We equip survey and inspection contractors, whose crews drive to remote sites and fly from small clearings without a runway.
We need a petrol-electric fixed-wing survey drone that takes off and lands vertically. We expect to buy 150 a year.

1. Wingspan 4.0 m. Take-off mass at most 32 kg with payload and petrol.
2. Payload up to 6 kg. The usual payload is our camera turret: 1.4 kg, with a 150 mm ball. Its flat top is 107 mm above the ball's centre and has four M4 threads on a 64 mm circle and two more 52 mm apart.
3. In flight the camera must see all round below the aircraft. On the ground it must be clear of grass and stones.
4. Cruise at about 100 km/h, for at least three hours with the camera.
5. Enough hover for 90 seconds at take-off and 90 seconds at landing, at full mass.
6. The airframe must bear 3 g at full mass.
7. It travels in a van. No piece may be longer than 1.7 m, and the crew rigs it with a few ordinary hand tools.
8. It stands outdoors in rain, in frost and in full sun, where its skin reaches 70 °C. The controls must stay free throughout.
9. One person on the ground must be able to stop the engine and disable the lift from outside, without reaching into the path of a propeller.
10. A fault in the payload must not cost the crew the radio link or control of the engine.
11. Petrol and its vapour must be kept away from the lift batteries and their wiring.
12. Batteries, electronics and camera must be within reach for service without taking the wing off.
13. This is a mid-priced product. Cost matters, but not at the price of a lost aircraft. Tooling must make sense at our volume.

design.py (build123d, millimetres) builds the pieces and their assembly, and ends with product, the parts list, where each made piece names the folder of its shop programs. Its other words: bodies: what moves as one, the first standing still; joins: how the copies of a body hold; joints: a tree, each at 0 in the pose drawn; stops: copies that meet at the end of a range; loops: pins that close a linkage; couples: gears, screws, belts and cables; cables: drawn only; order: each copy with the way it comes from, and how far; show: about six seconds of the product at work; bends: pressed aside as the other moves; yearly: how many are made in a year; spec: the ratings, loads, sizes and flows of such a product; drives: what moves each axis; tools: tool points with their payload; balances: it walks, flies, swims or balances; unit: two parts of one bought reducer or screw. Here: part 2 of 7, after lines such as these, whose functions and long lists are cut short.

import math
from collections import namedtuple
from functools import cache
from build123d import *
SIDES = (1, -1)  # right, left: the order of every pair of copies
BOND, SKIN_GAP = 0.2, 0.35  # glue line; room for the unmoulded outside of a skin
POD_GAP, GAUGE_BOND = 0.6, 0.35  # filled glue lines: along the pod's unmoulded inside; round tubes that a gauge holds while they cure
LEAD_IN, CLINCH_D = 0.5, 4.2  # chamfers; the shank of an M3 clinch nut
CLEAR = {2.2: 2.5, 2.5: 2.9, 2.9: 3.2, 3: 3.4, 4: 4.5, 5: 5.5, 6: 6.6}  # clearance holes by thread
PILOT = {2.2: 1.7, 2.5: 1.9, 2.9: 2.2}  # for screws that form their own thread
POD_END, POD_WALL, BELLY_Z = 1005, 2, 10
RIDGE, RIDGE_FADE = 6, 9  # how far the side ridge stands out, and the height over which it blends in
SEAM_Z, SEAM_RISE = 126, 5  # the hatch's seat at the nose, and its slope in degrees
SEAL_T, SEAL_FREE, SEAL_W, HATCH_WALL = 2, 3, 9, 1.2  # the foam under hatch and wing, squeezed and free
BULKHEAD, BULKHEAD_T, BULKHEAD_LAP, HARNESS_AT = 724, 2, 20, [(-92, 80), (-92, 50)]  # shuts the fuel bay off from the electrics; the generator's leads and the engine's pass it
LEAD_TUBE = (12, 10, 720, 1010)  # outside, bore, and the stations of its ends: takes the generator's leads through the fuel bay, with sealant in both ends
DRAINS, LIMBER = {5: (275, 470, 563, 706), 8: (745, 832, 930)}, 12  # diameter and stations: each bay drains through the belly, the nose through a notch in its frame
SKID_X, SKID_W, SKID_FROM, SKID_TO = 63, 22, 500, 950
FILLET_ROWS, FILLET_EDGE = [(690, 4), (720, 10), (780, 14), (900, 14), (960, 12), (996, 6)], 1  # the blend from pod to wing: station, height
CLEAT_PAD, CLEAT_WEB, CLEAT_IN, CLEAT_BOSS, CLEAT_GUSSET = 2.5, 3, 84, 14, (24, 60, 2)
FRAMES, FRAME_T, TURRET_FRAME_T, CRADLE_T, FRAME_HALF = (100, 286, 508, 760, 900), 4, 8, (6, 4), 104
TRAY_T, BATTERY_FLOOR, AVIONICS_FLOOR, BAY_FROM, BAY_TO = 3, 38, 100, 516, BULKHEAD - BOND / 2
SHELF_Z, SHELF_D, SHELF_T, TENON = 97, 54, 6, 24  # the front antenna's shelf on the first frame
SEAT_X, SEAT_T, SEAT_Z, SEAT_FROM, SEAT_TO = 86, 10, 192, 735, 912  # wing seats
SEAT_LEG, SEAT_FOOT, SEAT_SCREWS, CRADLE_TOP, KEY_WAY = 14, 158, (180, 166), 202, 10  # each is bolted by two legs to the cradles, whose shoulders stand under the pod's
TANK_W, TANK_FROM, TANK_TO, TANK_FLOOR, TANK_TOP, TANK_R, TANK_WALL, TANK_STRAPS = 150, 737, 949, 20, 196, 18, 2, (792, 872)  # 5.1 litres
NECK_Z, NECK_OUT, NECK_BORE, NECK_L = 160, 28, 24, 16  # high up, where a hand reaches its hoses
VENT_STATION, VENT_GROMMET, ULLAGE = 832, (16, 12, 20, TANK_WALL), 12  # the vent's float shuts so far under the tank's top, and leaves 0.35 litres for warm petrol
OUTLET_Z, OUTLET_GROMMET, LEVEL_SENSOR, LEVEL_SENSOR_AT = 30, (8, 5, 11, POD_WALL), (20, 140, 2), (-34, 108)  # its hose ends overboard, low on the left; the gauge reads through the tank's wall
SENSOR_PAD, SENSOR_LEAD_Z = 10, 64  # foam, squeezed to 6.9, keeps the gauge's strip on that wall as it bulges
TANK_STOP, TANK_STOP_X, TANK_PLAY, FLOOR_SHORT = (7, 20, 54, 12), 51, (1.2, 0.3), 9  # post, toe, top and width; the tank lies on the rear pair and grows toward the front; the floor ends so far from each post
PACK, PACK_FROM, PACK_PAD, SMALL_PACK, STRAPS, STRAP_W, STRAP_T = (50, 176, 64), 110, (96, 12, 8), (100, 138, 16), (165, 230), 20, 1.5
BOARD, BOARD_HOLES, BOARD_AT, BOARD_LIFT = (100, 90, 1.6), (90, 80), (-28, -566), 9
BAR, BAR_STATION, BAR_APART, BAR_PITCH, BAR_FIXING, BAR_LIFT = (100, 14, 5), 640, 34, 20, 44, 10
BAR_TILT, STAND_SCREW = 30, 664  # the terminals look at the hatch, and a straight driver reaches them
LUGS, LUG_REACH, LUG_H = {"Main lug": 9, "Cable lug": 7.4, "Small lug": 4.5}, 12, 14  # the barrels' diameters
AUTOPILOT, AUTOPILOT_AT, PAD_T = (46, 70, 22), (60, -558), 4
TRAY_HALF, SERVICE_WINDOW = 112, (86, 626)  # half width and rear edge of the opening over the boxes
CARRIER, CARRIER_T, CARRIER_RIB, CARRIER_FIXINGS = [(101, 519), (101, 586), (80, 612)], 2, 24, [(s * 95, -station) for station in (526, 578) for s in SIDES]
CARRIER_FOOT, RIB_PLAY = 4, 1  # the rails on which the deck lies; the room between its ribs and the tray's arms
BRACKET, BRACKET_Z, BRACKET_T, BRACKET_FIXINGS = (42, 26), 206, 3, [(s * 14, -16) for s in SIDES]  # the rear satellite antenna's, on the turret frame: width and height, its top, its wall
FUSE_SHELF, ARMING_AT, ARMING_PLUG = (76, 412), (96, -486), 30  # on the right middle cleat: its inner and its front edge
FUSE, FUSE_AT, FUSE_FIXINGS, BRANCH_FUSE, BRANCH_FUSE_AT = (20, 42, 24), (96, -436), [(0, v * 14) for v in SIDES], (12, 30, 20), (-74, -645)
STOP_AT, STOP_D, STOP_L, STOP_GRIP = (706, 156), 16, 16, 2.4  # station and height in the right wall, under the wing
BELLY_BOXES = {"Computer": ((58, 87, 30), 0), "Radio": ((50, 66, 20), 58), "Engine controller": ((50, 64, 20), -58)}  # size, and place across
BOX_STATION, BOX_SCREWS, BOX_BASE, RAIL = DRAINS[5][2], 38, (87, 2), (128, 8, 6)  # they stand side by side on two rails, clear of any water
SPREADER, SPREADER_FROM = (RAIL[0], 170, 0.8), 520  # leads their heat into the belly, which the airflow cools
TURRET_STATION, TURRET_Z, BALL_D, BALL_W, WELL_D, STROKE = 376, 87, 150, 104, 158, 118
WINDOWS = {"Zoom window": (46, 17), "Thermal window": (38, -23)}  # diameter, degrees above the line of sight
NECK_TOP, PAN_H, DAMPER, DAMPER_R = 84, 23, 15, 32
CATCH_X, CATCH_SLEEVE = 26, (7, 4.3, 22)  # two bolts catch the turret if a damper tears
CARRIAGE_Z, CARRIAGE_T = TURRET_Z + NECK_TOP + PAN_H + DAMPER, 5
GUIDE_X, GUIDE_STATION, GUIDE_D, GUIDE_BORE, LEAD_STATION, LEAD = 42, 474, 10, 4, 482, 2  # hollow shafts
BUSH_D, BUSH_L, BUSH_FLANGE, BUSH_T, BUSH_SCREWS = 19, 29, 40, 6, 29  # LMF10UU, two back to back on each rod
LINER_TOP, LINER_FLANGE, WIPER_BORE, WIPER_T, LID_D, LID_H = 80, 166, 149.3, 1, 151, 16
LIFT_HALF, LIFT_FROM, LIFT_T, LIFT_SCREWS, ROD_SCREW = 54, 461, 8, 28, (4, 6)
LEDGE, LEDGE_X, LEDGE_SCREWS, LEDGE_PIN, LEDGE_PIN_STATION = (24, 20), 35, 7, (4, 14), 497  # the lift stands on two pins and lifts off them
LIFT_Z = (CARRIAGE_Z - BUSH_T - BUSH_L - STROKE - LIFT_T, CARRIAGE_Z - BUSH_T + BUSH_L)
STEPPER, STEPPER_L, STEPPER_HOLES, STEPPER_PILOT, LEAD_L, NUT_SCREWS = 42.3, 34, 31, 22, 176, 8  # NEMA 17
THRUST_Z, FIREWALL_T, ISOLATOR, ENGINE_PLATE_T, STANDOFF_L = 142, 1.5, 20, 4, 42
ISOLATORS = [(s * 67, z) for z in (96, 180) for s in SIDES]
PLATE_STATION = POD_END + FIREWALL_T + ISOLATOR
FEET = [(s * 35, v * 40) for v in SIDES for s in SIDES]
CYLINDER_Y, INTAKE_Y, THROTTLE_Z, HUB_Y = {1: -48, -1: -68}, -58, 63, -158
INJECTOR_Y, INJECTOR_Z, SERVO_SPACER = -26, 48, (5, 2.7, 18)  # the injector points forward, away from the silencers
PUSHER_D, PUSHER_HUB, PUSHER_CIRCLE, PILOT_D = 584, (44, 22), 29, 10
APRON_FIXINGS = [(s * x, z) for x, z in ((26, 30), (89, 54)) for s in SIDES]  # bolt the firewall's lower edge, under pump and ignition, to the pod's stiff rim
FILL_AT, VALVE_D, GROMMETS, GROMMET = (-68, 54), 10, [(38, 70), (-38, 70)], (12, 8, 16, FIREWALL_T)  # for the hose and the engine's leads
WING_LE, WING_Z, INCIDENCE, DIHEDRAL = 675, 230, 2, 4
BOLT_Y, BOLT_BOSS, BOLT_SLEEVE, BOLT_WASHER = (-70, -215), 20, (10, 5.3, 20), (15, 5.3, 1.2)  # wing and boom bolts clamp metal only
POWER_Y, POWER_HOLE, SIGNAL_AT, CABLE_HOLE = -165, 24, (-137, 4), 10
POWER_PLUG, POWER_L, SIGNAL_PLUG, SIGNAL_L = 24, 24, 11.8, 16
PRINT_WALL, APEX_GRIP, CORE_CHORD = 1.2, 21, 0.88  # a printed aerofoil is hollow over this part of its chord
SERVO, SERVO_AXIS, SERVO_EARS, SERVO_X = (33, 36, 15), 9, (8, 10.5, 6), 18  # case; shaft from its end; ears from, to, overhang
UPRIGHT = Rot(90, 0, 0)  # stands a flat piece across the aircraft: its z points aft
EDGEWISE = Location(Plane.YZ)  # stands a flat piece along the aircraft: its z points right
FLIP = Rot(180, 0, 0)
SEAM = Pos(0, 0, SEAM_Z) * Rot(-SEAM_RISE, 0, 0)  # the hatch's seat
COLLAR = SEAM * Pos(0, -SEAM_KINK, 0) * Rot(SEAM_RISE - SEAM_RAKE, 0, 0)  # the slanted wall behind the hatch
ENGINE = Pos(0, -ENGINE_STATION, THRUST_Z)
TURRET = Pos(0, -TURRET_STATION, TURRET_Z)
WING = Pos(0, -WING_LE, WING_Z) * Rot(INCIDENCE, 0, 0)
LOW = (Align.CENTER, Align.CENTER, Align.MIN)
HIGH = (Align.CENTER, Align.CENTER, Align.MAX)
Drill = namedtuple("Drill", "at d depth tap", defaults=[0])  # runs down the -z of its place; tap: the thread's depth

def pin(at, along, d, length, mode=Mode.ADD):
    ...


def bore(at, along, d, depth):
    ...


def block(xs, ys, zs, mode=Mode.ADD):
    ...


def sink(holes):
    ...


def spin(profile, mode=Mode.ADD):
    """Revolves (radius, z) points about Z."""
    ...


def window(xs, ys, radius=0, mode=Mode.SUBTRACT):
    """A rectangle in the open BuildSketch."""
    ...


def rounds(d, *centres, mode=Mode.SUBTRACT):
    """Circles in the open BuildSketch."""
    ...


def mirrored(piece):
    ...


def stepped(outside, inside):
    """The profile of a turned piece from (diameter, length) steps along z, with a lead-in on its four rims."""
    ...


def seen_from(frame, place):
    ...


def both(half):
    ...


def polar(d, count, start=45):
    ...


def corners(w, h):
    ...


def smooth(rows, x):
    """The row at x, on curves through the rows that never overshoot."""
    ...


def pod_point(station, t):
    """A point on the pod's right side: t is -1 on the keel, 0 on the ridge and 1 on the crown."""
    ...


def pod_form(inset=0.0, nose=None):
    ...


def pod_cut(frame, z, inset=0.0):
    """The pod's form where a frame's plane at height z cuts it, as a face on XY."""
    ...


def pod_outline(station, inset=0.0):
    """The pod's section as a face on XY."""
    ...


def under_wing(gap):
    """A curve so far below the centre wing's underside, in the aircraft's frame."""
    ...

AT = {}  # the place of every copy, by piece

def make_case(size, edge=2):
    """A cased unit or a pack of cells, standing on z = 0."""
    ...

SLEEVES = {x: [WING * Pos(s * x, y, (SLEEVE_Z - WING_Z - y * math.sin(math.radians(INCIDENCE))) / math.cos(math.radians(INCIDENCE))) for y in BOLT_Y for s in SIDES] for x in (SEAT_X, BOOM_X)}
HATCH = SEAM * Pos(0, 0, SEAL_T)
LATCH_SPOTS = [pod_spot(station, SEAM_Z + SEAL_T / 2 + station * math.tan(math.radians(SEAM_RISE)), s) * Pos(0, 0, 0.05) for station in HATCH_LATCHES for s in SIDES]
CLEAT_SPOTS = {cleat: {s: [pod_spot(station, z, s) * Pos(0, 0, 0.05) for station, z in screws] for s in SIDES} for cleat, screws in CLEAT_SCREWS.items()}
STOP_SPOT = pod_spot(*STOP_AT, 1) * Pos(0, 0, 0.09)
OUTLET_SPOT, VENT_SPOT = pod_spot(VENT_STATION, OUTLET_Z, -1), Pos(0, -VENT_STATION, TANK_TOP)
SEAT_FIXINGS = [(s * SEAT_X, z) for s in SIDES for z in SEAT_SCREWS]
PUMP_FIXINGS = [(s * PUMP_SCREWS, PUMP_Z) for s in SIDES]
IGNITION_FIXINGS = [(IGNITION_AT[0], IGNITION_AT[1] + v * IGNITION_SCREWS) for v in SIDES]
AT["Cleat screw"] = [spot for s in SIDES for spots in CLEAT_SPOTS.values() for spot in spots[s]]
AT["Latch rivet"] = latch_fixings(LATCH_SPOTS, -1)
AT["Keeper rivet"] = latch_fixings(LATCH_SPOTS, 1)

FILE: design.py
def fillet_section(station):
    """The corner between the pod's right side and the wing, filled to a round."""
    roof, height = under_wing(2 * SKIN_GAP).intersect(Plane.XZ.offset(station)).vertex().Z, smooth(FILLET_ROWS, station)[1]
    wall = pod_cut(UPRIGHT, station).moved(Pos(0.75 * BOND, -station, 0) * UPRIGHT).outer_wire()
    top, middle, foot = (Vector(wall.intersect(Plane.XY.offset(roof - height * k / 2)).vertices().sort_by(Axis.X)[-1]) for k in range(3))
    lip, down = top + ((foot - top).length + 2 * FILLET_EDGE, 0, 0), Vector(0, 0, -FILLET_EDGE)
    toe = foot + (foot - middle).normalized().rotate(Axis.Y, -90) * FILLET_EDGE
    return Wire([Edge.make_spline([top, middle, foot]), Edge.make_line(foot, toe), Edge.make_bezier(toe, top + down + (2 * FILLET_EDGE, 0, 0), lip + down), Edge.make_line(lip + down, lip), Edge.make_line(lip, top)])


@cache
def make_root_fillet():
    (first, _), (last, _) = FILLET_ROWS[0], FILLET_ROWS[-1]
    with BuildPart() as blend:
        add(Solid.make_loft([fillet_section(first + (last - first) * (1 - math.cos(math.pi * k / 14)) / 2) for k in range(15)]))
    return blend.part


@cache
def make_left_root_fillet():
    return mirrored(make_root_fillet())


def pod_room(station):
    """The room inside the pod at a station, less the glue line, as a face on XY."""
    return pod_outline(station, POD_WALL + POD_GAP)


FLOOR_Z = BELLY_Z + POD_WALL + BOND / 2
LEAD_WINDOWS = ((70, 96), (108, 146)), ((62, CLEAT_IN), (56, 92))  # the turret frame's cable ways


def mortise(z, thickness=TRAY_T):
    window(both(TENON / 2 + BOND / 2), (z - BOND / 2, z + thickness + BOND / 2))


@cache
def make_nose_frame():
    with BuildPart() as frame:
        with BuildSketch():
            add(pod_outline(FRAMES[0], POD_WALL + BOND / 2))
            window(both(200), (0, SEAM_Z), mode=Mode.INTERSECT)
            mortise(BATTERY_FLOOR)
            mortise(SHELF_Z, SHELF_T)
            rounds(LIMBER, (0, round(pod_point(FRAMES[0], -1).Z + POD_WALL)))
            for s in SIDES:
                window((s * 6, s * 58), (56, 92), 10)
                rounds(CABLE_HOLE, (s * 62, 110))
        extrude(amount=FRAME_T)
    return frame.part


@cache
def make_battery_frame():
    with BuildPart() as frame:
        with BuildSketch():
            for s in SIDES:  # two feet, which are sanded to fit the shell
                window((s * 48, s * 62), (0, BATTERY_FLOOR), mode=Mode.ADD)
            add(pod_outline(FRAMES[1], POD_WALL + BOND / 2), mode=Mode.INTERSECT)
            add(pod_room(FRAMES[1]))
            window(both(FRAME_HALF), (FLOOR_Z, 104), mode=Mode.INTERSECT)
            window(both(66), (BATTERY_FLOOR + 26, 200), 8)
            mortise(BATTERY_FLOOR)
        extrude(amount=FRAME_T)
    return frame.part


LIFT_FIXINGS = [(s * LIFT_SCREWS, LIFT_Z[1] + LIFT_T / 2) for s in SIDES] + [(s * LEDGE_X + v * LEDGE_SCREWS, LIFT_Z[0] - LIFT_T / 2) for s in SIDES for v in SIDES]
TURRET_FRAME_HOLES = [Drill(Pos(*p, TURRET_FRAME_T), CLEAR[4], TURRET_FRAME_T) for p in LIFT_FIXINGS]
TURRET_FRAME_HOLES += [Drill(Pos(x, BRACKET_Z + z, TURRET_FRAME_T), PILOT[2.9], TURRET_FRAME_T) for x, z in BRACKET_FIXINGS]


@cache
def make_turret_frame():
    top, crown = LIFT_Z[1] + LIFT_T + 4, LIFT_SCREWS + 12
    with BuildPart() as frame:
        with BuildSketch():
            add(pod_room(FRAMES[2]))
            Polygon((FRAME_HALF, FLOOR_Z), (FRAME_HALF, 160), (crown, top), (-crown, top), (-FRAME_HALF, 160), (-FRAME_HALF, FLOOR_Z), align=None, mode=Mode.INTERSECT)
            window(both(40), (108, 172), 14)
            window(both(40), (58, 92), 14)
            window(both(50), (20, 34), 6)
            for s in SIDES:
                for xs, zs in LEAD_WINDOWS:
                    window([s * x for x in xs], zs, 8)
        extrude(amount=TURRET_FRAME_T)
        sink(TURRET_FRAME_HOLES)
    return frame.part


def tank_cradle(station, thickness):
    """Carries the tank, and hands the pod's weight to the wing seats, which lie in its two rebates."""
    with BuildPart() as frame:
        with BuildSketch():
            add(pod_room(station + thickness))
            window(both(round(pod_point(station + thickness, 0).X - RIDGE - POD_WALL)), (FLOOR_Z, CRADLE_TOP), mode=Mode.INTERSECT)
            window(both(TANK_W / 2 + 0.5), (TANK_FLOOR - TRAY_T, 300), TANK_R)
            window(both(SEAT_X + (SEAT_T + BOND) / 2), (SEAT_Z - BOND / 2, 300))
            rounds(16, *[(s * x, z) for s in SIDES for x, z in HARNESS_AT])
            rounds(CLEAR[4], *SEAT_FIXINGS)
        extrude(amount=thickness)
    return frame.part


@cache
def make_front_cradle():
    return tank_cradle(FRAMES[3], CRADLE_T[0])


@cache
def make_rear_cradle():
    return tank_cradle(FRAMES[4], CRADLE_T[1])


def bulkhead(side, station):
    """One half, which laps the other in the middle. It is sealed with epoxy, and a fillet of sealant runs round it."""
    roof = under_wing(POD_WALL + SEAL_T + POD_GAP).intersect(Plane.XZ.offset(station + BULKHEAD_T)).vertex().Z
    with BuildPart() as half:
        with BuildSketch():
            add(pod_room(station + BULKHEAD_T))
            window((-side * BULKHEAD_LAP / 2, side * 200), (FLOOR_Z, round(roof, 1)), mode=Mode.INTERSECT)
            if side < 0:
                rounds(GROMMET[0], HARNESS_AT[1])
                rounds(LEAD_TUBE[0] + BOND, HARNESS_AT[0])
        extrude(amount=BULKHEAD_T)
    return half.part


BULKHEADS = {1: BULKHEAD, -1: BULKHEAD + BULKHEAD_T + BOND / 2}


@cache
def make_bulkhead():
    return bulkhead(1, BULKHEADS[1])


@cache
def make_left_bulkhead():
    return bulkhead(-1, BULKHEADS[-1])


TANK_STOPS = (TANK_FROM - TANK_PLAY[0], TANK_TO + TANK_PLAY[1])  # the stations of their faces


@cache
def make_tank_stop():
    """Stands on the belly at a corner of the tank, with its toe bonded under the tank's floor. Its face lies on x = 0, and its top leads the tank in."""
    (post, toe, top, width), step, knee = TANK_STOP, TANK_FLOOR - TRAY_T - BOND / 2, FLOOR_SHORT - BOND
    with BuildPart() as stop:
        with BuildSketch():
            Polygon((-post, FLOOR_Z), (toe, FLOOR_Z), (toe, step), (knee, step), (knee, TANK_FLOOR), (0, TANK_FLOOR + knee), (0, top - post), (-post / 2, top), (-post, top), align=None)
        extrude(amount=width / 2, both=True)
    return stop.part


@cache
def make_tank_floor():
    with BuildPart() as floor:
        with BuildSketch():
            window(both(TANK_W / 2 - TANK_R), (-TANK_STOPS[0] - FLOOR_SHORT, FLOOR_SHORT - TANK_STOPS[1]), 2, Mode.ADD)
            rounds(56, (0, -sum(TANK_STRAPS) / 2))
        extrude(amount=TRAY_T)
    return floor.part


@cache
def make_battery_tray():
    with BuildPart() as tray:
        with BuildSketch():
            window(both(PACK[0]), (-FRAMES[0] - FRAME_T, -FRAMES[1]), mode=Mode.ADD)
            window(both(TENON / 2), (-FRAMES[0], -FRAMES[1] - FRAME_T), mode=Mode.ADD)
            rounds(30, *[(s * PACK[0] / 2, -station) for s in SIDES for station in (130, 198, 264)])
        extrude(amount=TRAY_T)
    return tray.part


@cache
def make_battery_pad():
    """Takes up the packs' scatter in length, and presses them against the frame behind."""
    with BuildPart() as pad:
        Box(*PACK_PAD, align=LOW)
    return pad.part


@cache
def make_sensor_pad():
    """Drawn at its free thickness, so it stands into the bulkhead and the gauge's strip."""
    with BuildPart() as pad:
        Box(*LEVEL_SENSOR[:2], SENSOR_PAD, align=LOW)
    return pad.part


@cache
def make_avionics_tray():
    """A fork: with the carrier off, the boxes come straight up between its arms."""
    with BuildPart() as tray:
        with BuildSketch():
            window(both(TRAY_HALF), (-BAY_FROM, -BAY_TO), 4, Mode.ADD)
            window(both(SERVICE_WINDOW[0]), (-FRAMES[2] + 10, -SERVICE_WINDOW[1]), 8)
            window(both(SERVICE_WINDOW[0]), (-STAND_SCREW - 22, 10 - BAY_TO), 8)
            rounds(CLEAR[3], *CARRIER_FIXINGS, *STAND_FIXINGS)
        extrude(amount=TRAY_T)
    return tray.part


@cache
def make_antenna_shelf():
    with BuildPart() as shelf:
        with BuildSketch():
            window(both(SHELF_D / 2), (0, SHELF_D / 2), mode=Mode.ADD)
            rounds(SHELF_D, (0, SHELF_D / 2), mode=Mode.ADD)
            window(both(TENON / 2), (-FRAME_T, 0), mode=Mode.ADD)
        extrude(amount=SHELF_T)
    return shelf.part


def cleat(which, stations, heights, web, reach=CLEAT_IN):
    """A pad on the inside of the right wall, with a web that carries a frame or the tray; the screws come from outside."""
    ys = [-station for station in stations]
    with BuildPart() as room:
        add(pod_form(POD_WALL + BOND + CLEAT_PAD, 200))
        block(both(200), *web, Mode.SUBTRACT)
    with BuildPart() as piece:
        add(pod_form(POD_WALL + BOND, 200))
        block((reach, 200), ys, heights, Mode.INTERSECT)
        add(room.part, mode=Mode.SUBTRACT)
        for spot in CLEAT_SPOTS[which][1]:
            with Locations(spot * Pos(0, 0, -CLEAT_BOSS)):
                Cylinder(3.5, CLEAT_BOSS - POD_WALL - CLEAT_PAD / 2, align=LOW)
        sink([Drill(spot, PILOT[2.9], CLEAT_BOSS + 1) for spot in CLEAT_SPOTS[which][1]])
    return piece.part


@cache
def make_front_cleat():
    return cleat("front", (245, FRAMES[1]), (62, 92), ((CLEAT_WEB - FRAMES[1], -FRAMES[1] - 1), (0, 200)))


MIDDLE_FROM = 437


def middle_cleat(top):
    return cleat("middle", (MIDDLE_FROM, FRAMES[2]), (58, top), ((CLEAT_WEB - FRAMES[2], -FRAMES[2] - 1), (0, 200)))


@cache
def make_middle_cleat():
    """Has a shelf for the lift fuse and the arming socket, straight under the hatch."""
    (inner, front), under = FUSE_SHELF, AVIONICS_FLOOR - CLEAT_WEB
    with BuildPart() as piece:
        block((inner, 200), (-front, -FRAMES[2]), (under, AVIONICS_FLOOR))
        with BuildSketch(Plane.XZ.offset(MIDDLE_FROM)):
            Polygon((CLEAT_IN, under), (140, 64), (140, under), align=None)
        extrude(amount=CLEAT_WEB - 1)
        add(pod_form(POD_WALL + BOND + CLEAT_PAD / 2, 200), mode=Mode.INTERSECT)
        add(middle_cleat(AVIONICS_FLOOR))
        sink([Drill(Pos(*ARMING_AT, AVIONICS_FLOOR), ARMING_PLUG + BOND, CLEAT_WEB)])
        sink([Drill(Pos(*FUSE_AT, AVIONICS_FLOOR) * Pos(*p), CLEAR[3], CLEAT_WEB) for p in FUSE_FIXINGS])
    return piece.part


@cache
def make_rear_cleat():
    """A gusset beside the deck's rear screw props its web."""
    reach, under = TRAY_HALF - 10, AVIONICS_FLOOR - CLEAT_WEB
    with BuildPart() as piece:
        with BuildSketch(Plane.XZ.offset(-CARRIER_FIXINGS[-1][1])):
            Polygon((reach, under), (reach + CLEAT_GUSSET[0], under - CLEAT_GUSSET[1]), (200, under), align=None)
        extrude(amount=CLEAT_GUSSET[2] / 2, both=True)
        add(pod_form(POD_WALL + BOND + CLEAT_PAD / 2, 200), mode=Mode.INTERSECT)
        add(cleat("rear", (BAY_FROM + BOND, 634), (31, AVIONICS_FLOOR), ((-500, -700), (under, AVIONICS_FLOOR + 1)), reach))
    return piece.part


@cache
def make_left_front_cleat():
    return mirrored(make_front_cleat())


@cache
def make_left_middle_cleat():
    return mirrored(middle_cleat(88))


@cache
def make_left_rear_cleat():
    return mirrored(make_rear_cleat())


AT["Wing seat"] = [Pos(s * SEAT_X - SEAT_T / 2, 0, 0) * EDGEWISE for s in SIDES]
SEAT_FLATS = [seen_from(AT["Wing seat"][0], at) for at in SLEEVES[SEAT_X][::2]]
SEAT_LEGS = (FRAMES[3] + CRADLE_T[0], FRAMES[4])  # the faces that lie on the cradles
SEAT_HOLES = [Drill(at * Pos(0, 0, 1), 5, depth, 13) for at, depth in zip(SEAT_FLATS, (13, 16))]
SEAT_HOLES += [Drill(Pos(-station, z, SEAT_T / 2) * Rot(0, 90 * v, 0), 4, SEAT_LEG, SEAT_LEG) for station, v in zip(SEAT_LEGS, SIDES) for z in SEAT_SCREWS]


@cache
def make_wing_seat():
    """A gauge holds both seats by their bolt holes while the cradles are bonded."""
    saddle = under_wing(POD_WALL + SEAL_T + POD_GAP)
    path = [saddle @ 1, Vector(0, -POD_END, SEAT_FOOT), Vector(0, -WING_LE + 5, SEAT_FOOT), saddle @ 0]
    with BuildPart() as seat:
        with BuildSketch():
            add(Plane.YZ.to_local_coords(Face(Wire([saddle, *(Edge.make_line(a, b) for a, b in zip(path, path[1:]))]))))
            window((-SEAT_FROM, -SEAT_TO), (0, 300), mode=Mode.INTERSECT)
            for ys in ((0, -SEAT_LEGS[0]), (-SEAT_LEGS[1], -POD_END)):
                window(ys, (0, SEAT_Z))
            window((-SEAT_LEGS[0] - SEAT_LEG, SEAT_LEG - SEAT_LEGS[1]), (0, SEAT_Z), 8)
            with Locations(*[Pos(at.position.X, at.position.Y) * Rot(0, 0, INCIDENCE) for at in SEAT_FLATS]):  # the sleeves stand here
                window(both(BOLT_SLEEVE[0] / 2 + 1), (0, 5))
        extrude(amount=SEAT_T)
        sink(SEAT_HOLES)
    return seat.part


TANK_TUBES = polar(12, 2, 0)  # feed, fill
TANK_HOLES = [Drill(Pos(0, -TANK_TO - NECK_L - 1, NECK_Z) * UPRIGHT, NECK_BORE, NECK_L + 6), Drill(VENT_SPOT * Pos(0, 0, 1), VENT_GROMMET[0], 5)]


def tank_body(inset=0.0):
    with BuildPart() as body:
        block(both(TANK_W / 2 - inset), (-TANK_FROM - inset, inset - TANK_TO), (TANK_FLOOR + inset, TANK_TOP - inset))
        fillet(body.edges(), TANK_R - inset)
        pin((0, 10 - TANK_TO, NECK_Z), (0, -1, 0), NECK_OUT - 2 * inset, 10 + NECK_L - inset)
        with Locations(Pos(0, inset - TANK_TO + 1, NECK_Z) * UPRIGHT):
            Cone(NECK_OUT / 2 + 5 - 0.4 * inset, NECK_OUT / 2 - 1 - inset, 6 + 0.6 * inset, align=LOW)
    return body.part


@cache
def make_tank():
    with BuildPart() as tank:
        add(tank_body())
        add(tank_body(TANK_WALL), mode=Mode.SUBTRACT)
        sink(TANK_HOLES)
    return tank.part


@cache
def make_tank_stopper():
    """A rubber bung with feed and fill tubes, drawn as its screw has swelled it. Screw and plates are left out"""
    with BuildPart() as stopper:
        Cylinder(NECK_BORE / 2 + 0.5, 12, align=HIGH)
        Cylinder(NECK_BORE / 2 + 3, 3, align=LOW)
        for x, y in TANK_TUBES:
            pin((x, y, -30), (0, 0, 1), 4, 38)
            bore((x, y, -30), (0, 0, 1), 3, 38)
    return stopper.part


VENT_TAIL = (-20, 0, 5)


@cache
def make_vent_valve():
    """Stands upright in the tank's top: its float shuts it when the tank is full, and its ball when the aircraft lies over."""
    r, deep = VENT_GROMMET[1] / 2 + 0.3, TANK_WALL + ULLAGE
    with BuildPart() as valve:
        spin([(0, 8), (9, 8), (9, 2), (r, 2), (r, -4), (r + 0.7, -4), (r - 0.7, -8), (r - 0.7, -deep), (0, -deep)])
        pin(VENT_TAIL, (1, 0, 0), 4, 14)
        bore(VENT_TAIL, (1, 0, 0), 2.5, -VENT_TAIL[0])
        bore((0, 0, -deep), (0, 0, 1), 8, deep + 6.5)
    return valve.part


@cache
def make_strap(w, h, r):
    """A hook-and-loop strap, drawn tight round w by h."""
    with BuildPart() as strap:
        with BuildSketch():
            window(both(w / 2 + STRAP_T), (-STRAP_T, h + STRAP_T), r + STRAP_T, Mode.ADD)
            window(both(w / 2), (0, h), r)
        extrude(amount=STRAP_W / 2, both=True)
    return strap.part


HOME = [Location()]
AT |= {name: HOME for name in ("Pod shell", "Root fillet", "Left root fillet", "Chine", "Left chine", "Tank", "Front cleat", "Middle cleat", "Rear cleat", "Left front cleat", "Left middle cleat", "Left rear cleat")}
AT |= {name: [Pos(0, -station, 0) * UPRIGHT] for name, station in zip(("Nose frame", "Battery frame", "Turret frame", "Front cradle", "Rear cradle"), FRAMES)}
AT |= {
    "Bulkhead": [Pos(0, -BULKHEADS[1], 0) * UPRIGHT], "Left bulkhead": [Pos(0, -BULKHEADS[-1], 0) * UPRIGHT],
    "Hatch": [HATCH], "Hatch seal": [SEAM], "Collar seal": [COLLAR], "Hatch latch": LATCH_SPOTS, "Hatch keeper": LATCH_SPOTS,
    "Skid": [Pos(s * SKID_X, -(SKID_FROM + SKID_TO) / 2, 0) for s in SIDES],
    "Battery tray": [Pos(0, 0, BATTERY_FLOOR)], "Avionics tray": [Pos(0, 0, AVIONICS_FLOOR)], "Tank floor": [Pos(0, 0, TANK_FLOOR - TRAY_T)],
    "Antenna shelf": [Pos(0, -FRAMES[0], SHELF_Z)], "Wing seal": [WING],
    "Seat washer": [Pos(0, -station, 0) * UPRIGHT * Pos(*p) * turn for station, turn in ((FRAMES[3], FLIP), (FRAMES[4] + CRADLE_T[1], Location())) for p in SEAT_FIXINGS],
    "Vent grommet": [VENT_SPOT], "Vent valve": [VENT_SPOT], "Outlet grommet": [OUTLET_SPOT],
    "Tank stopper": [Pos(0, -TANK_TO - NECK_L, NECK_Z) * UPRIGHT],
    "Tank strap": [Pos(0, -station, TANK_FLOOR - TRAY_T) * UPRIGHT for station in TANK_STRAPS],
    "Lift battery": [Pos(s * PACK[0] / 2, -PACK_FROM - PACK[1] / 2, BATTERY_FLOOR + TRAY_T) for s in SIDES],
    "Avionics battery": [Pos(0, -PACK_FROM - PACK[1] + SMALL_PACK[1] / 2, BATTERY_FLOOR + TRAY_T + PACK[2])],
    "Battery pad": [Pos(0, -FRAMES[0] - FRAME_T, BATTERY_FLOOR + TRAY_T + PACK_PAD[1] / 2 + 2) * UPRIGHT],
    "Battery strap": [Pos(0, -station, BATTERY_FLOOR) * UPRIGHT for station in STRAPS],
}
AT["Seat screw"] = [at * Pos(0, 0, 1) for at in AT["Seat washer"]]
AT["Level sensor"] = [Pos(0, LEVEL_SENSOR[2] - TANK_FROM, 0) * UPRIGHT * Pos(*LEVEL_SENSOR_AT)]
AT["Sensor pad"] = [Pos(0, (SENSOR_PAD + LEVEL_SENSOR[2] - TANK_FROM - BULKHEADS[-1] - BULKHEAD_T) / 2, 0) * UPRIGHT * Pos(*LEVEL_SENSOR_AT)]
AT["Tank stop"] = [Pos(s * TANK_STOP_X, -station, 0) * Rot(0, 0, turn) * EDGEWISE for station, turn in zip(TANK_STOPS, (180, 0)) for s in SIDES]

# ================================================================ avionics

TRAY = Pos(0, 0, AVIONICS_FLOOR + TRAY_T)
BRACKET_AT = Pos(0, -FRAMES[2] - TURRET_FRAME_T, BRACKET_Z)
BOARD_FIXINGS = [(BOARD_AT[0] + x, BOARD_AT[1] + y) for x, y in corners(*BOARD_HOLES)]
BARS = Pos(0, -BAR_STATION, BAR_LIFT) * Rot(-BAR_TILT, 0, 0)  # the plus bar's underside, seen from the tray; the minus bar lies behind it
BAR_FIXINGS, STAND_FIXINGS = [(s * BAR_FIXING, y) for y in (0, -BAR_APART) for s in SIDES], [(s * BAR_FIXING, -STAND_SCREW) for s in SIDES]
BAR_TAPS = [Drill(Pos(k * BAR_PITCH, 0, BAR[2]), 5, BAR[2], BAR[2]) for k in (1.5, 0.5, -0.5, -1.5)]  # feed, right wing, left wing, branch
BAR_HOLES = BAR_TAPS + [Drill(Pos(s * BAR_FIXING, 0, BAR[2]), CLEAR[2.9], BAR[2]) for s in SIDES]
RAIL_Z = FLOOR_Z + SPREADER[2] + BOND / 2
BOX_Z = RAIL_Z + RAIL[2]
RAIL_HOLES = [Drill(Pos(x, 0, RAIL[2]), 3, RAIL[2], RAIL[2]) for _, x in BELLY_BOXES.values()]

@cache
def make_power_carrier():
    """The deck over the boxes. It lifts out through the hatch with the power board and the autopilot. Its ribs run from rail to rail, and keep it stiff far above the rotors' speed."""
    (x, y), (w, h, _), half, r = BOARD_AT, BOARD, SERVICE_WINDOW[0] - RIB_PLAY, CARRIER_T / 2
    cross_ribs = sorted({v for _, v in CARRIER_FIXINGS + BOARD_FIXINGS})  # under the screws and the board's posts
    with BuildPart() as carrier:
        with BuildSketch() as deck:
            Polygon(*[(u, -station) for u, station in CARRIER[::-1]], *[(-u, -station) for u, station in CARRIER], align=None)
            window((x - w / 2 + 12, x + w / 2 - 12), (y + h / 2 - 12, y - h / 2 + 12), 6)
        extrude(amount=CARRIER_T)
        with BuildSketch():
            add(deck.sketch)
            window(both(half - r), (0, -BAY_TO))
        extrude(amount=CARRIER_FOOT)
        with BuildSketch(Plane.XY.offset(CARRIER_T)):
            window(both(half), (cross_ribs[0] - r, cross_ribs[-1] + r), mode=Mode.ADD)
            window(both(half - CARRIER_T), (cross_ribs[0] + r, cross_ribs[-1] - r))
            window(both(half), (cross_ribs[1] - r, cross_ribs[1] + r), mode=Mode.ADD)
            for u in (x + BOARD_HOLES[0] / 2, AUTOPILOT_AT[0] - AUTOPILOT[0] / 4):
                window((u - r, u + r), (cross_ribs[0], cross_ribs[-1]), mode=Mode.ADD)
        extrude(amount=-CARRIER_T - CARRIER_RIB)
        for point in BOARD_FIXINGS:
            pin((*point, 0), (0, 0, 1), 7, BOARD_LIFT)
            bore((*point, 0), (0, 0, 1), PILOT[2.9], BOARD_LIFT)
        sink([Drill(Pos(*p, CARRIER_FOOT), CLEAR[3], CARRIER_FOOT) for p in CARRIER_FIXINGS])
    return carrier.part


@cache
def make_antenna_bracket():
    """Holds the rear satellite antenna high under the hatch, clear of the deck. Its back lies on y = 0; it is unscrewed before the deck lifts out."""
    width, height = BRACKET
    with BuildPart() as bracket:
        with BuildSketch():
            window(both(width / 2), (0, -SHELF_D / 2), mode=Mode.ADD)
            rounds(width, (0, -SHELF_D / 2), mode=Mode.ADD)
        extrude(amount=-BRACKET_T)
        block(both(width / 2), (0, -BRACKET_T), (-height, 0))
        with BuildSketch(Plane.YZ):
            Polygon((-BRACKET_T, -height), (-BRACKET_T, -BRACKET_T), (-width, -BRACKET_T), align=None)
        extrude(amount=BRACKET_T / 2, both=True)
        sink([Drill(UPRIGHT * Pos(*p, BRACKET_T), CLEAR[2.9], BRACKET_T) for p in BRACKET_FIXINGS])
    return bracket.part


@cache
def make_bar_stand():
    """Two wedges, and a wall that keeps the bus bars apart."""
    ends = [(BARS * Pos(0, y, 0)).position for y in (BAR[1] / 2 + 2, -BAR_APART - BAR[1] / 2 - 2)]
    with BuildPart() as stand:
        for s in SIDES:
            with BuildSketch(Plane.YZ.offset(s * BAR_FIXING)):
                Polygon((ends[1].Y, 0), (ends[0].Y, 0), *[(p.Y, p.Z) for p in ends], align=None)
            extrude(amount=3.5, both=True)
        with Locations(BARS * Pos(0, -BAR_APART / 2 - 4, 4)):
            Box(BAR[0], CARRIER_T, 18)
        sink([Drill(BARS * Pos(*p), PILOT[2.9], 9) for p in BAR_FIXINGS] + [Drill(Pos(*p) * FLIP, PILOT[2.9], 11) for p in STAND_FIXINGS])
    return stand.part


@cache
def make_heat_spreader():
    with BuildPart() as plate:
        with BuildSketch():
            window(both(SPREADER[0] / 2), (-SPREADER_FROM, -SPREADER_FROM - SPREADER[1]), 2, Mode.ADD)
            rounds(LIMBER, (0, -BOX_STATION))
        extrude(amount=SPREADER[2])
    return plate.part


@cache
def make_box_rail():
    with BuildPart() as rail:
        Box(*RAIL, align=LOW)
        sink(RAIL_HOLES)
    return rail.part


@cache
def make_box(name):
    """A cased unit on a base plate with two holes. The plate gets heat paste."""
    (size, _), (length, thickness) = BELLY_BOXES[name], BOX_BASE
    with BuildPart() as box:
        add([make_case(size), make_case((size[0], length, thickness))])
        for v in SIDES:
            bore((0, v * BOX_SCREWS, 0), (0, 0, 1), CLEAR[3], thickness)
            bore((0, v * BOX_SCREWS, thickness), (0, 0, 1), 8, size[2])
    return box.part


@cache
def make_power_board():
    with BuildPart() as board:
        with BuildSketch():
            Rectangle(*BOARD[:2])
            rounds(3.2, *corners(*BOARD_HOLES))
        extrude(amount=BOARD[2])
    return board.part


@cache
def make_bus_bar():
    with BuildPart() as bar:
        with BuildSketch():
            RectangleRounded(*BAR[:2], 2)
        extrude(amount=BAR[2])
        sink(BAR_HOLES)
    return bar.part


@cache
def make_cable_lug(barrel):
    with BuildPart() as lug:
        Cylinder(5.5, 1, align=LOW)
        block(both(0.45 * barrel), (0, -LUG_REACH), (0, 1))
        pin((0, -LUG_REACH, 0), (0, 0, 1), barrel, LUG_H)
        Hole(2.65)
    return lug.part


@cache
def make_stop_switch():
    with BuildPart() as switch:
        spin([(0, -STOP_L), (STOP_D / 2, -STOP_L), (STOP_D / 2, 0), (9.5, 0), (9.5, 0.6), (8, 1.6), (6, 1.6), (6, 2.4), (0, 2.4)])
    return switch.part


@cache
def make_panel_nut(d, flats, height):
    with BuildPart() as nut:
        with BuildSketch():
            RegularPolygon(flats / 2, 6, major_radius=False)
        extrude(amount=height)
        Hole(d / 2)
    return nut.part


@cache
def make_lift_fuse():
    """A holder with its lid; a lead enters at each end."""
    with BuildPart() as holder:
        add(make_case(FUSE))
        sink([Drill(Pos(*p) * FLIP, 3, 6) for p in FUSE_FIXINGS])
    return holder.part


@cache
def make_satellite_antenna():
    with BuildPart() as antenna:
        Cylinder(24, 16, align=LOW)
        fillet(antenna.edges().sort_by(Axis.Z)[-1], 7)
    return antenna.part


AT |= {
    "Power carrier": [TRAY], "Power board": [TRAY * Pos(*BOARD_AT, BOARD_LIFT)],
    "Board screw": [TRAY * Pos(*p, BOARD_LIFT + BOARD[2]) for p in BOARD_FIXINGS],
    "Bar stand": [TRAY], "Bus bar": [TRAY * BARS * Pos(0, y, 0) for y in (0, -BAR_APART)],
    "Bar screw": [TRAY * BARS * Pos(*p, BAR[2]) for p in BAR_FIXINGS] + [TRAY * Pos(*p, -TRAY_T) * FLIP for p in STAND_FIXINGS],
    "Carrier screw": [TRAY * Pos(*p, CARRIER_FOOT) for p in CARRIER_FIXINGS], "Carrier nut": [TRAY * Pos(*p, -TRAY_T) * FLIP for p in CARRIER_FIXINGS],
    "Lift fuse": [Pos(*FUSE_AT, AVIONICS_FLOOR)], "Fuse screw": [Pos(*FUSE_AT, AVIONICS_FLOOR) * Pos(*p, -CLEAT_WEB) * FLIP for p in FUSE_FIXINGS],
    "Autopilot pad": [TRAY * Pos(*AUTOPILOT_AT, CARRIER_T)], "Autopilot": [TRAY * Pos(*AUTOPILOT_AT, CARRIER_T + PAD_T)],
    "Satellite antenna": [AT["Antenna shelf"][0] * Pos(0, SHELF_D / 2, SHELF_T), BRACKET_AT * Pos(0, -SHELF_D / 2)],
    "Antenna bracket": [BRACKET_AT], "Bracket screw": [BRACKET_AT * UPRIGHT * Pos(*p, BRACKET_T) for p in BRACKET_FIXINGS],
    "Arming socket": [Pos(*ARMING_AT, AVIONICS_FLOOR + POWER_L - CLEAT_WEB)], "Stop switch": [STOP_SPOT], "Switch nut": [STOP_SPOT * Pos(0, 0, -STOP_GRIP) * FLIP],
    "Branch fuse": [TRAY * Pos(*BRANCH_FUSE_AT)], "Heat spreader": [Pos(0, 0, FLOOR_Z)], "Box rail": [Pos(0, v * BOX_SCREWS - BOX_STATION, RAIL_Z) for v in SIDES],
    **{name: [Pos(x, -BOX_STATION, BOX_Z)] for name, (_, x) in BELLY_BOXES.items()},
}
AT["Box screw"] = [rail * tap.at * Pos(0, 0, BOX_BASE[1]) for rail in AT["Box rail"] for tap in RAIL_HOLES]
AT["Arming plug"] = AT["Arming socket"]
TERMINALS = [[bar * tap.at for tap in BAR_TAPS] for bar in AT["Bus bar"]]  # plus, minus
AT |= {name: [taps[k] for taps in TERMINALS for k in ks] for name, ks in zip(LUGS, ((0,), (1, 2), (3,)))}
AT["Terminal screw"] = [at * Pos(0, 0, 1) for taps in TERMINALS for at in taps]

# ================================================================ camera turret and its lift

BALL_R = BALL_D / 2
PAN_SHAFT = 20
WINDOW_AT = {name: Rot(angle - 90, 0, 0) * Pos(0, 0, math.sqrt(BALL_R**2 - (d / 2 + 1) ** 2) - 3) for name, (d, angle) in WINDOWS.items()}
DAMPERS = polar(2 * DAMPER_R, 4)
CATCHES = [(s * CATCH_X, 0) for s in SIDES]
GUIDES = [(s * GUIDE_X, -GUIDE_STATION) for s in SIDES]
BUSH_FIXINGS = [(x + u, y + v) for x, y in GUIDES for u, v in polar(BUSH_SCREWS, 4)]
NUT_HOLES, NUT_FLANGE_T = polar(2 * NUT_SCREWS, 4, 0), 3.5
NUT_FIXINGS = [Pos(x, y - LEAD_STATION) for x, y in NUT_HOLES]


@cache
def make_well_liner():
    """Stands in the belly's opening, flush with the skin, and carries the wiper."""
    outside = WELL_D - BOND
    with BuildPart() as liner:
        pin((0, -TURRET_STATION, FLOOR_Z), (0, 0, 1), LINER_FLANGE, 7)
        add(pod_form(POD_WALL + BOND, 200), mode=Mode.INTERSECT)
        pin((0, -TURRET_STATION, BELLY_Z), (0, 0, 1), outside, LINER_TOP - BELLY_Z)
        add(pod_form(), mode=Mode.INTERSECT)
        pin((0, -TURRET_STATION, LINER_TOP), (0, 0, -1), LINER_FLANGE, 2)
        bore((0, -TURRET_STATION, 0), (0, 0, 1), outside - 2 * PRINT_WALL, LINER_TOP)
    return liner.part


@cache
def make_well_wiper():
    """Its lip lies on the raised turret, and on the lid when the turret is down."""
    with BuildPart() as wiper:
        Cylinder(LINER_FLANGE / 2, WIPER_T, align=LOW)
        Hole(WIPER_BORE / 2)
    return wiper.part


@cache
def make_well_lid():
    """Hangs under the carriage, and shuts the well behind the lowered turret. Sealant fills the hole round the leads."""
    r = LID_D / 2
    with BuildPart() as lid:
        spin([(0, 0), (r, 0), (r, 3 - LID_H), (r - 2, -LID_H), (r - 2 - PRINT_WALL, -LID_H), (r - PRINT_WALL, 3 - LID_H), (r - PRINT_WALL, -PRINT_WALL), (0, -PRINT_WALL)])
        sink([Drill(Pos(*p), d, PRINT_WALL) for d, points in ((DAMPER + 1, DAMPERS), (CATCH_SLEEVE[0] + 2.5, CATCHES), (8, [(0, 0)])) for p in points])
    return lid.part


@cache
def make_turret_ball():
    with BuildPart() as ball:
        Sphere(BALL_R, rotation=(0, 90, 0))
        block(both(BALL_W / 2), both(BALL_D), both(BALL_D), Mode.INTERSECT)
        pin((-BALL_W / 2 - 10, 0, 0), (1, 0, 0), 16, BALL_W + 20)
        for name, (d, angle) in WINDOWS.items():
            with Locations(WINDOW_AT[name]):
                Cylinder(d / 2, 20, align=LOW, mode=Mode.SUBTRACT)
    return ball.part


@cache
def make_turret_yoke():
    with BuildPart() as room:
        Sphere(BALL_R + 1, rotation=(0, 90, 0))
        block(both(BALL_W / 2 + 0.5), both(BALL_D), both(BALL_D), Mode.INTERSECT)
    with BuildPart() as yoke:
        Sphere(BALL_R, rotation=(0, 90, 0))
        spin([(0, 36), (BALL_R - 7, 36), (BALL_R - 7, NECK_TOP - 14), (BALL_R - 20, NECK_TOP - 0.5), (PAN_SHAFT / 2, NECK_TOP - 0.5), (PAN_SHAFT / 2, NECK_TOP + PAN_H - 3), (0, NECK_TOP + PAN_H - 3)])
        add(room.part, mode=Mode.SUBTRACT)
        block(both(30), (30, BALL_D), (0, 66), Mode.SUBTRACT)  # the upper window looks out here at full tilt
        bore((-BALL_W / 2 - 10.1, 0, 0), (1, 0, 0), 16.06, BALL_W + 20.2)
    return yoke.part


@cache
def make_turret_base():
    with BuildPart() as base:
        Cylinder(45, PAN_H, align=LOW)
        bore((0, 0, 0), (0, 0, 1), PAN_SHAFT + 0.06, PAN_H - 2.9)
        sink([Drill(Pos(*p, PAN_H), 4, 12) for p in DAMPERS + CATCHES])
    return base.part


CARRIAGE_HOLES = [Drill(Pos(*p, CARRIAGE_T), 4, CARRIAGE_T, CARRIAGE_T) for p in BUSH_FIXINGS]
CARRIAGE_HOLES += [Drill(at * Pos(0, 0, CARRIAGE_T), CLEAR[3], CARRIAGE_T) for at in NUT_FIXINGS]
CARRIAGE_HOLES += [Drill(Pos(x, y, CARRIAGE_T), BUSH_D + 0.1, CARRIAGE_T) for x, y in GUIDES] + [Drill(Pos(0, -LEAD_STATION, CARRIAGE_T), 10.4, CARRIAGE_T)]


@cache
def make_carriage():
    with BuildPart() as carriage:
        with BuildSketch():
            window(both(34), (34 - TURRET_STATION, -GUIDE_STATION), 12, Mode.ADD)
            window(both(GUIDE_X + BUSH_FLANGE / 2), (-GUIDE_STATION + 20, -GUIDE_STATION - 22), 10, Mode.ADD)
            rounds(CLEAR[4], *[(x, y - TURRET_STATION) for x, y in DAMPERS])
            rounds(CATCH_SLEEVE[0] + 2.5, *[(x, y - TURRET_STATION) for x, y in CATCHES])
            window(both(15), (22 - TURRET_STATION, 16 - GUIDE_STATION), 14)
        extrude(amount=CARRIAGE_T)
        sink(CARRIAGE_HOLES)
    return carriage.part


STEPPER_FIXINGS = [(x, y - LEAD_STATION) for x, y in corners(STEPPER_HOLES, STEPPER_HOLES)]
LIFT_PLATE_HOLES = [Drill(Pos(x, y, LIFT_T), GUIDE_D + 0.1, LIFT_T) for x, y in GUIDES] + [Drill(Pos(*p, LIFT_T), CLEAR[3], LIFT_T) for p in STEPPER_FIXINGS]
LIFT_PLATE_HOLES += [Drill(Pos(s * LIFT_SCREWS, -FRAMES[2], LIFT_T / 2) * UPRIGHT, 4, 14, 11) for s in SIDES]
LIFT_PLATE_HOLES += [Drill(Pos(s * LEDGE_X, -LEDGE_PIN_STATION, LIFT_T), LEDGE_PIN[0] + 0.2, LIFT_T) for s in SIDES]
ROD_TAPS = [Drill(Pos(s * LIFT_HALF, -GUIDE_STATION, LIFT_T / 2) * Rot(0, 90 * s, 0), ROD_SCREW[0], LIFT_HALF - GUIDE_X - 3, LIFT_HALF - GUIDE_X - 3) for s in SIDES]
LEDGE_HOLES = [Drill(Pos(v * LEDGE_SCREWS, -FRAMES[2], LIFT_T / 2) * UPRIGHT, 4, 14, 11) for v in SIDES]
LEDGE_SEAT = Drill(Pos(0, -LEDGE_PIN_STATION, LIFT_T), LEDGE_PIN[0], LIFT_T)


@cache
def make_lift_plate():
    """Above and below: holds the guide rods, and stops the carriage."""
    with BuildPart() as plate:
        with BuildSketch():
            window(both(LIFT_HALF), (-LIFT_FROM, -GUIDE_STATION - GUIDE_D), 6, Mode.ADD)
            window(both(LEDGE_X + 6), (-LIFT_FROM, -FRAMES[2]), 3, Mode.ADD)
            rounds(STEPPER_PILOT + 0.6, (0, -LEAD_STATION))
        extrude(amount=LIFT_T)
        sink(LIFT_PLATE_HOLES)
        sink(ROD_TAPS)
    return plate.part


@cache
def make_lift_ledge():
    """Stays on the frame when the lift is taken out."""
    with BuildPart() as ledge:
        with BuildSketch():
            window(both(LEDGE[0] / 2), (LEDGE[1] - FRAMES[2], -FRAMES[2]), 2, Mode.ADD)
        extrude(amount=LIFT_T)
        sink([*LEDGE_HOLES, LEDGE_SEAT])
    return ledge.part


GUIDE_L = LIFT_Z[1] + LIFT_T - LIFT_Z[0]


@cache
def make_guide_rod():
    with BuildPart() as rod:
        Cylinder(GUIDE_D / 2, GUIDE_L, align=LOW)
        chamfer(rod.edges().filter_by(GeomType.CIRCLE), LEAD_IN)
        Hole(GUIDE_BORE / 2)
    return rod.part


@cache
def make_ball_bush():
    with BuildPart() as bush:
        Cylinder(BUSH_FLANGE / 2, BUSH_T, align=LOW)
        Cylinder(BUSH_D / 2, BUSH_L, align=LOW)
        Hole(GUIDE_D / 2 + 0.02)
        for x, y in polar(BUSH_SCREWS, 4):
            bore((x, y, 0), (0, 0, 1), 4.5, BUSH_T)
            bore((x, y, 0), (0, 0, 1), 7.5, 4.1)
    return bush.part


@cache
def make_lift_motor():
    with BuildPart() as motor:
        Box(STEPPER, STEPPER, STEPPER_L, align=HIGH)
        chamfer(motor.edges().filter_by(Axis.Z), 4.5)
        Cylinder(STEPPER_PILOT / 2, 2, align=LOW)
        bore((0, 0, 2), (0, 0, -1), 8.06, 22.1)
        sink([Drill(Pos(*p), 3, 4.5) for p in corners(STEPPER_HOLES, STEPPER_HOLES)])
    return motor.part


@cache
def make_lead_screw():
    with BuildPart() as screw:
        pin((0, 0, -20), (0, 0, 1), 8, LEAD_L + 20)
    return screw.part


@cache
def make_lead_nut():
    with BuildPart() as nut:
        Cylinder(11, NUT_FLANGE_T, align=HIGH)
        pin((0, 0, -5), (0, 0, 1), 10.2, 15)
        Hole(4.05)
        sink([Drill(Pos(*p), 3, NUT_FLANGE_T) for p in NUT_HOLES])
    return nut.part


AT |= {
    "Well liner": HOME, "Well wiper": [Pos(0, -TURRET_STATION, LINER_TOP)], "Well lid": [Pos(0, -TURRET_STATION, CARRIAGE_Z)],
    "Turret ball": [TURRET], "Turret yoke": [TURRET], "Turret base": [TURRET * Pos(0, 0, NECK_TOP)],
    **{name: [TURRET * at] for name, at in WINDOW_AT.items()},
    "Damper": [TURRET * Pos(*p, NECK_TOP + PAN_H) for p in DAMPERS],
    "Damper screw": [Pos(x, y - TURRET_STATION, CARRIAGE_Z + CARRIAGE_T) for x, y in DAMPERS],
    "Carriage": [Pos(0, 0, CARRIAGE_Z)], "Lift plate": [Pos(0, 0, z) for z in LIFT_Z],
    "Guide rod": [Pos(*p, LIFT_Z[0]) for p in GUIDES], "Ball bush": [Pos(*p, CARRIAGE_Z - BUSH_T) * turn for turn in (Location(), FLIP) for p in GUIDES],
    "Bush screw": [Pos(*p, CARRIAGE_Z - 2 * BUSH_T) * FLIP for p in BUSH_FIXINGS],
    "Lift motor": [Pos(0, -LEAD_STATION, LIFT_Z[0])], "Lead screw": [Pos(0, -LEAD_STATION, LIFT_Z[0])], "Lead nut": [Pos(0, -LEAD_STATION, CARRIAGE_Z)],
    "Nut screw": [at * Pos(0, 0, CARRIAGE_Z + CARRIAGE_T) for at in NUT_FIXINGS],
    **{name: [TURRET * Pos(*p, NECK_TOP + PAN_H + z) for p in CATCHES] for name, z in (("Catch sleeve", 0), ("Catch washer", CATCH_SLEEVE[2]), ("Catch screw", CATCH_SLEEVE[2] + 1))},
    "Lift ledge": [Pos(s * LEDGE_X, 0, LIFT_Z[0] - LIFT_T) for s in SIDES], "Ledge pin": [Pos(s * LEDGE_X, -LEDGE_PIN_STATION, LIFT_Z[0] - LIFT_T) for s in SIDES],
    "Rod screw": [Pos(0, 0, z) * tap.at * Pos(0, 0, ROD_SCREW[1] + GUIDE_X + GUIDE_D / 2 - LIFT_HALF) for z in LIFT_Z for tap in ROD_TAPS],
    "Stepper screw": [Pos(*p, LIFT_Z[0] + LIFT_T) for p in STEPPER_FIXINGS],
    "Lift screw": [AT["Turret frame"][0] * Pos(*p, TURRET_FRAME_T) for p in LIFT_FIXINGS],
}

# ================================================================ engine

FIREWALL_HOLES = [Drill(Pos(*p, FIREWALL_T), CLINCH_D, FIREWALL_T) for p in PUMP_FIXINGS + IGNITION_FIXINGS]
SERVO_FIXINGS = (SERVO_AXIS + SERVO_EARS[2] / 2, SERVO_AXIS - SERVO[1] - SERVO_EARS[2] / 2)
PLATE = Pos(0, -PLATE_STATION, THRUST_Z) * UPRIGHT
PLATE_HOLES = [Drill(Pos(-y, THROTTLE_Z, ENGINE_PLATE_T), 2.5, ENGINE_PLATE_T, ENGINE_PLATE_T) for y in SERVO_FIXINGS]
THROTTLE_SERVO = Pos(0, -PLATE_STATION - ENGINE_PLATE_T - SERVO_SPACER[2] - SERVO_EARS[1], THRUST_Z + THROTTLE_Z) * Rot(0, 0, 90)
COUPLING_L, COUPLING_D, SHAFT_D, COUPLING_SCREWS, SET_SCREW = 30, 16, 6, (3.5, 26.5), (3, 5)
COUPLING_HOLES = [Drill(Pos(0, COUPLING_D / 2, z) * Rot(-90, 0, 0), SET_SCREW[0], SET_SCREW[1] + 1) for z in COUPLING_SCREWS]
STANDOFF_PROFILE = stepped([(12, STANDOFF_L)], [(CLEAR[5], STANDOFF_L)])
CUP_FLOOR = 6.5
CUP_PROFILE = stepped([(26, 14)], [(CLEAR[6], CUP_FLOOR), (17, 14 - CUP_FLOOR)])
WASHER_T = 4
WASHER_PROFILE = stepped([(PUSHER_HUB[0], WASHER_T), (18, 6)], [(PILOT_D + 0.1, WASHER_T + 6)])
WASHER_HOLES = [Drill(Pos(*p, WASHER_T), CLEAR[5], WASHER_T) for p in polar(PUSHER_CIRCLE, 4)]
HUB = ENGINE * Pos(0, HUB_Y, 0) * UPRIGHT


@cache
def make_firewall():
    with BuildPart() as wall:
        with BuildSketch():
            add(pod_outline(POD_END))
            window(both(200), (0, 217), mode=Mode.INTERSECT)
            rounds(CLEAR[6], *ISOLATORS)
            rounds(CLEAR[4], *APRON_FIXINGS)
            rounds(GROMMET[0], *GROMMETS)
            rounds(LEAD_TUBE[0] + BOND, HARNESS_AT[0])
            rounds(VALVE_D + 0.3, FILL_AT)
        extrude(amount=FIREWALL_T)
        sink(FIREWALL_HOLES)
    return wall.part


@cache
def make_backing_frame():
    """Spreads the isolators' load over the inside of the pod's rear wall."""
    (x, low), (_, high) = ISOLATORS[0], ISOLATORS[2]
    with BuildPart() as frame:
        with BuildSketch():
            window(both(x + 13), (low - 13, high + 13), 13, Mode.ADD)
            window(both(x - 13), (low + 10, high - 10), 14)
            rounds(CLEAR[6], *ISOLATORS)
        extrude(amount=FRAME_T)
    return frame.part


@cache
def make_engine_plate():
    mounts = [(x, z - THRUST_Z) for x, z in ISOLATORS]
    (x, low), (_, high) = mounts[0], mounts[2]
    with BuildPart() as plate:
        with BuildSketch():
            window(both(x + 14), (low - 14, high + 14), 14, Mode.ADD)
            window((-22, 40), (0, THROTTLE_Z + 15), 6, Mode.ADD)
            for s in SIDES:
                window((s * 54, s * 120), (low + 18, high - 18), 16)
            rounds(64, (0, 0))
            rounds(CLEAR[6], *mounts)
            rounds(CLEAR[5], *FEET)
            window((-SERVO_AXIS - 0.3, SERVO[1] - SERVO_AXIS + 0.3), (INJECTOR_Z - 8, THROTTLE_Z + SERVO[2] / 2 + 0.3))  # the petrol hose passes under the servo
        extrude(amount=ENGINE_PLATE_T)
        sink(PLATE_HOLES)
    return plate.part


@cache
def make_engine_standoff():
    with BuildPart() as standoff:
        spin(STANDOFF_PROFILE)
    return standoff.part


@cache
def make_isolator_cup():
    with BuildPart() as cup:
        spin(CUP_PROFILE)
    return cup.part


@cache
def make_pusher_washer():
    with BuildPart() as washer:
        spin(WASHER_PROFILE)
        sink(WASHER_HOLES)
    return washer.part


@cache
def make_throttle_coupling():
    """Its helical cut takes up the offset between servo and butterfly; it is drawn as four slits"""
    with BuildPart() as coupling:
        Cylinder(COUPLING_D / 2, COUPLING_L, align=LOW)
        Hole(SHAFT_D / 2)
        for k in range(4):
            block(both(COUPLING_D), (0, (-1) ** k * COUPLING_D), (10 + 3 * k, 11 + 3 * k), Mode.SUBTRACT)
        sink(COUPLING_HOLES)
    return coupling.part


@cache
def make_crankcase():
    with BuildPart() as case:
        with BuildSketch(Plane.XZ):
            RectangleRounded(84, 94, 7)
            rounds(40, (0, 58), (0, -58), (54, 0), (-54, 0))
        extrude(amount=9)
        pin((0, 0, 0), (0, -1, 0), 64, 96)
        block(both(36), (-20, -96), both(28))
        block(both(20), (INTAKE_Y - 22, INTAKE_Y + 22), (0, 42))
        with Locations(Pos(0, -96, 0) * UPRIGHT):
            Cone(26, 18, 32, align=LOW)
        bore((0, 0, 0), (0, -1, 0), 12.06, 130)
        bore((0, INTAKE_Y, 42), (0, 0, -1), 22, 20)
        sink([Drill(Pos(x, 0, z) * Rot(-90, 0, 0), 5, 9) for x, z in FEET])
    return case.part


@cache
def make_cylinder():
    """Finned barrel and head, pointing along +x from the crank's axis."""
    with BuildPart() as cylinder:
        block((36, 42), both(26), both(26))
        pin((36, 0, 0), (1, 0, 0), 44, 62)
        for k in range(9):
            with BuildSketch(Plane.YZ.offset(47 + 6 * k)):
                RectangleRounded(60 + 2 * min(k, 4), 60, 14)
            extrude(amount=2)
        for z in range(-21, 22, 7):
            block((96, 106), both(26), (z - 1, z + 1))
        pin((96, 0, 0), (1, 0, 0), 20, 10)
        block((54, 78), both(13), (0, 32))
    return cylinder.part
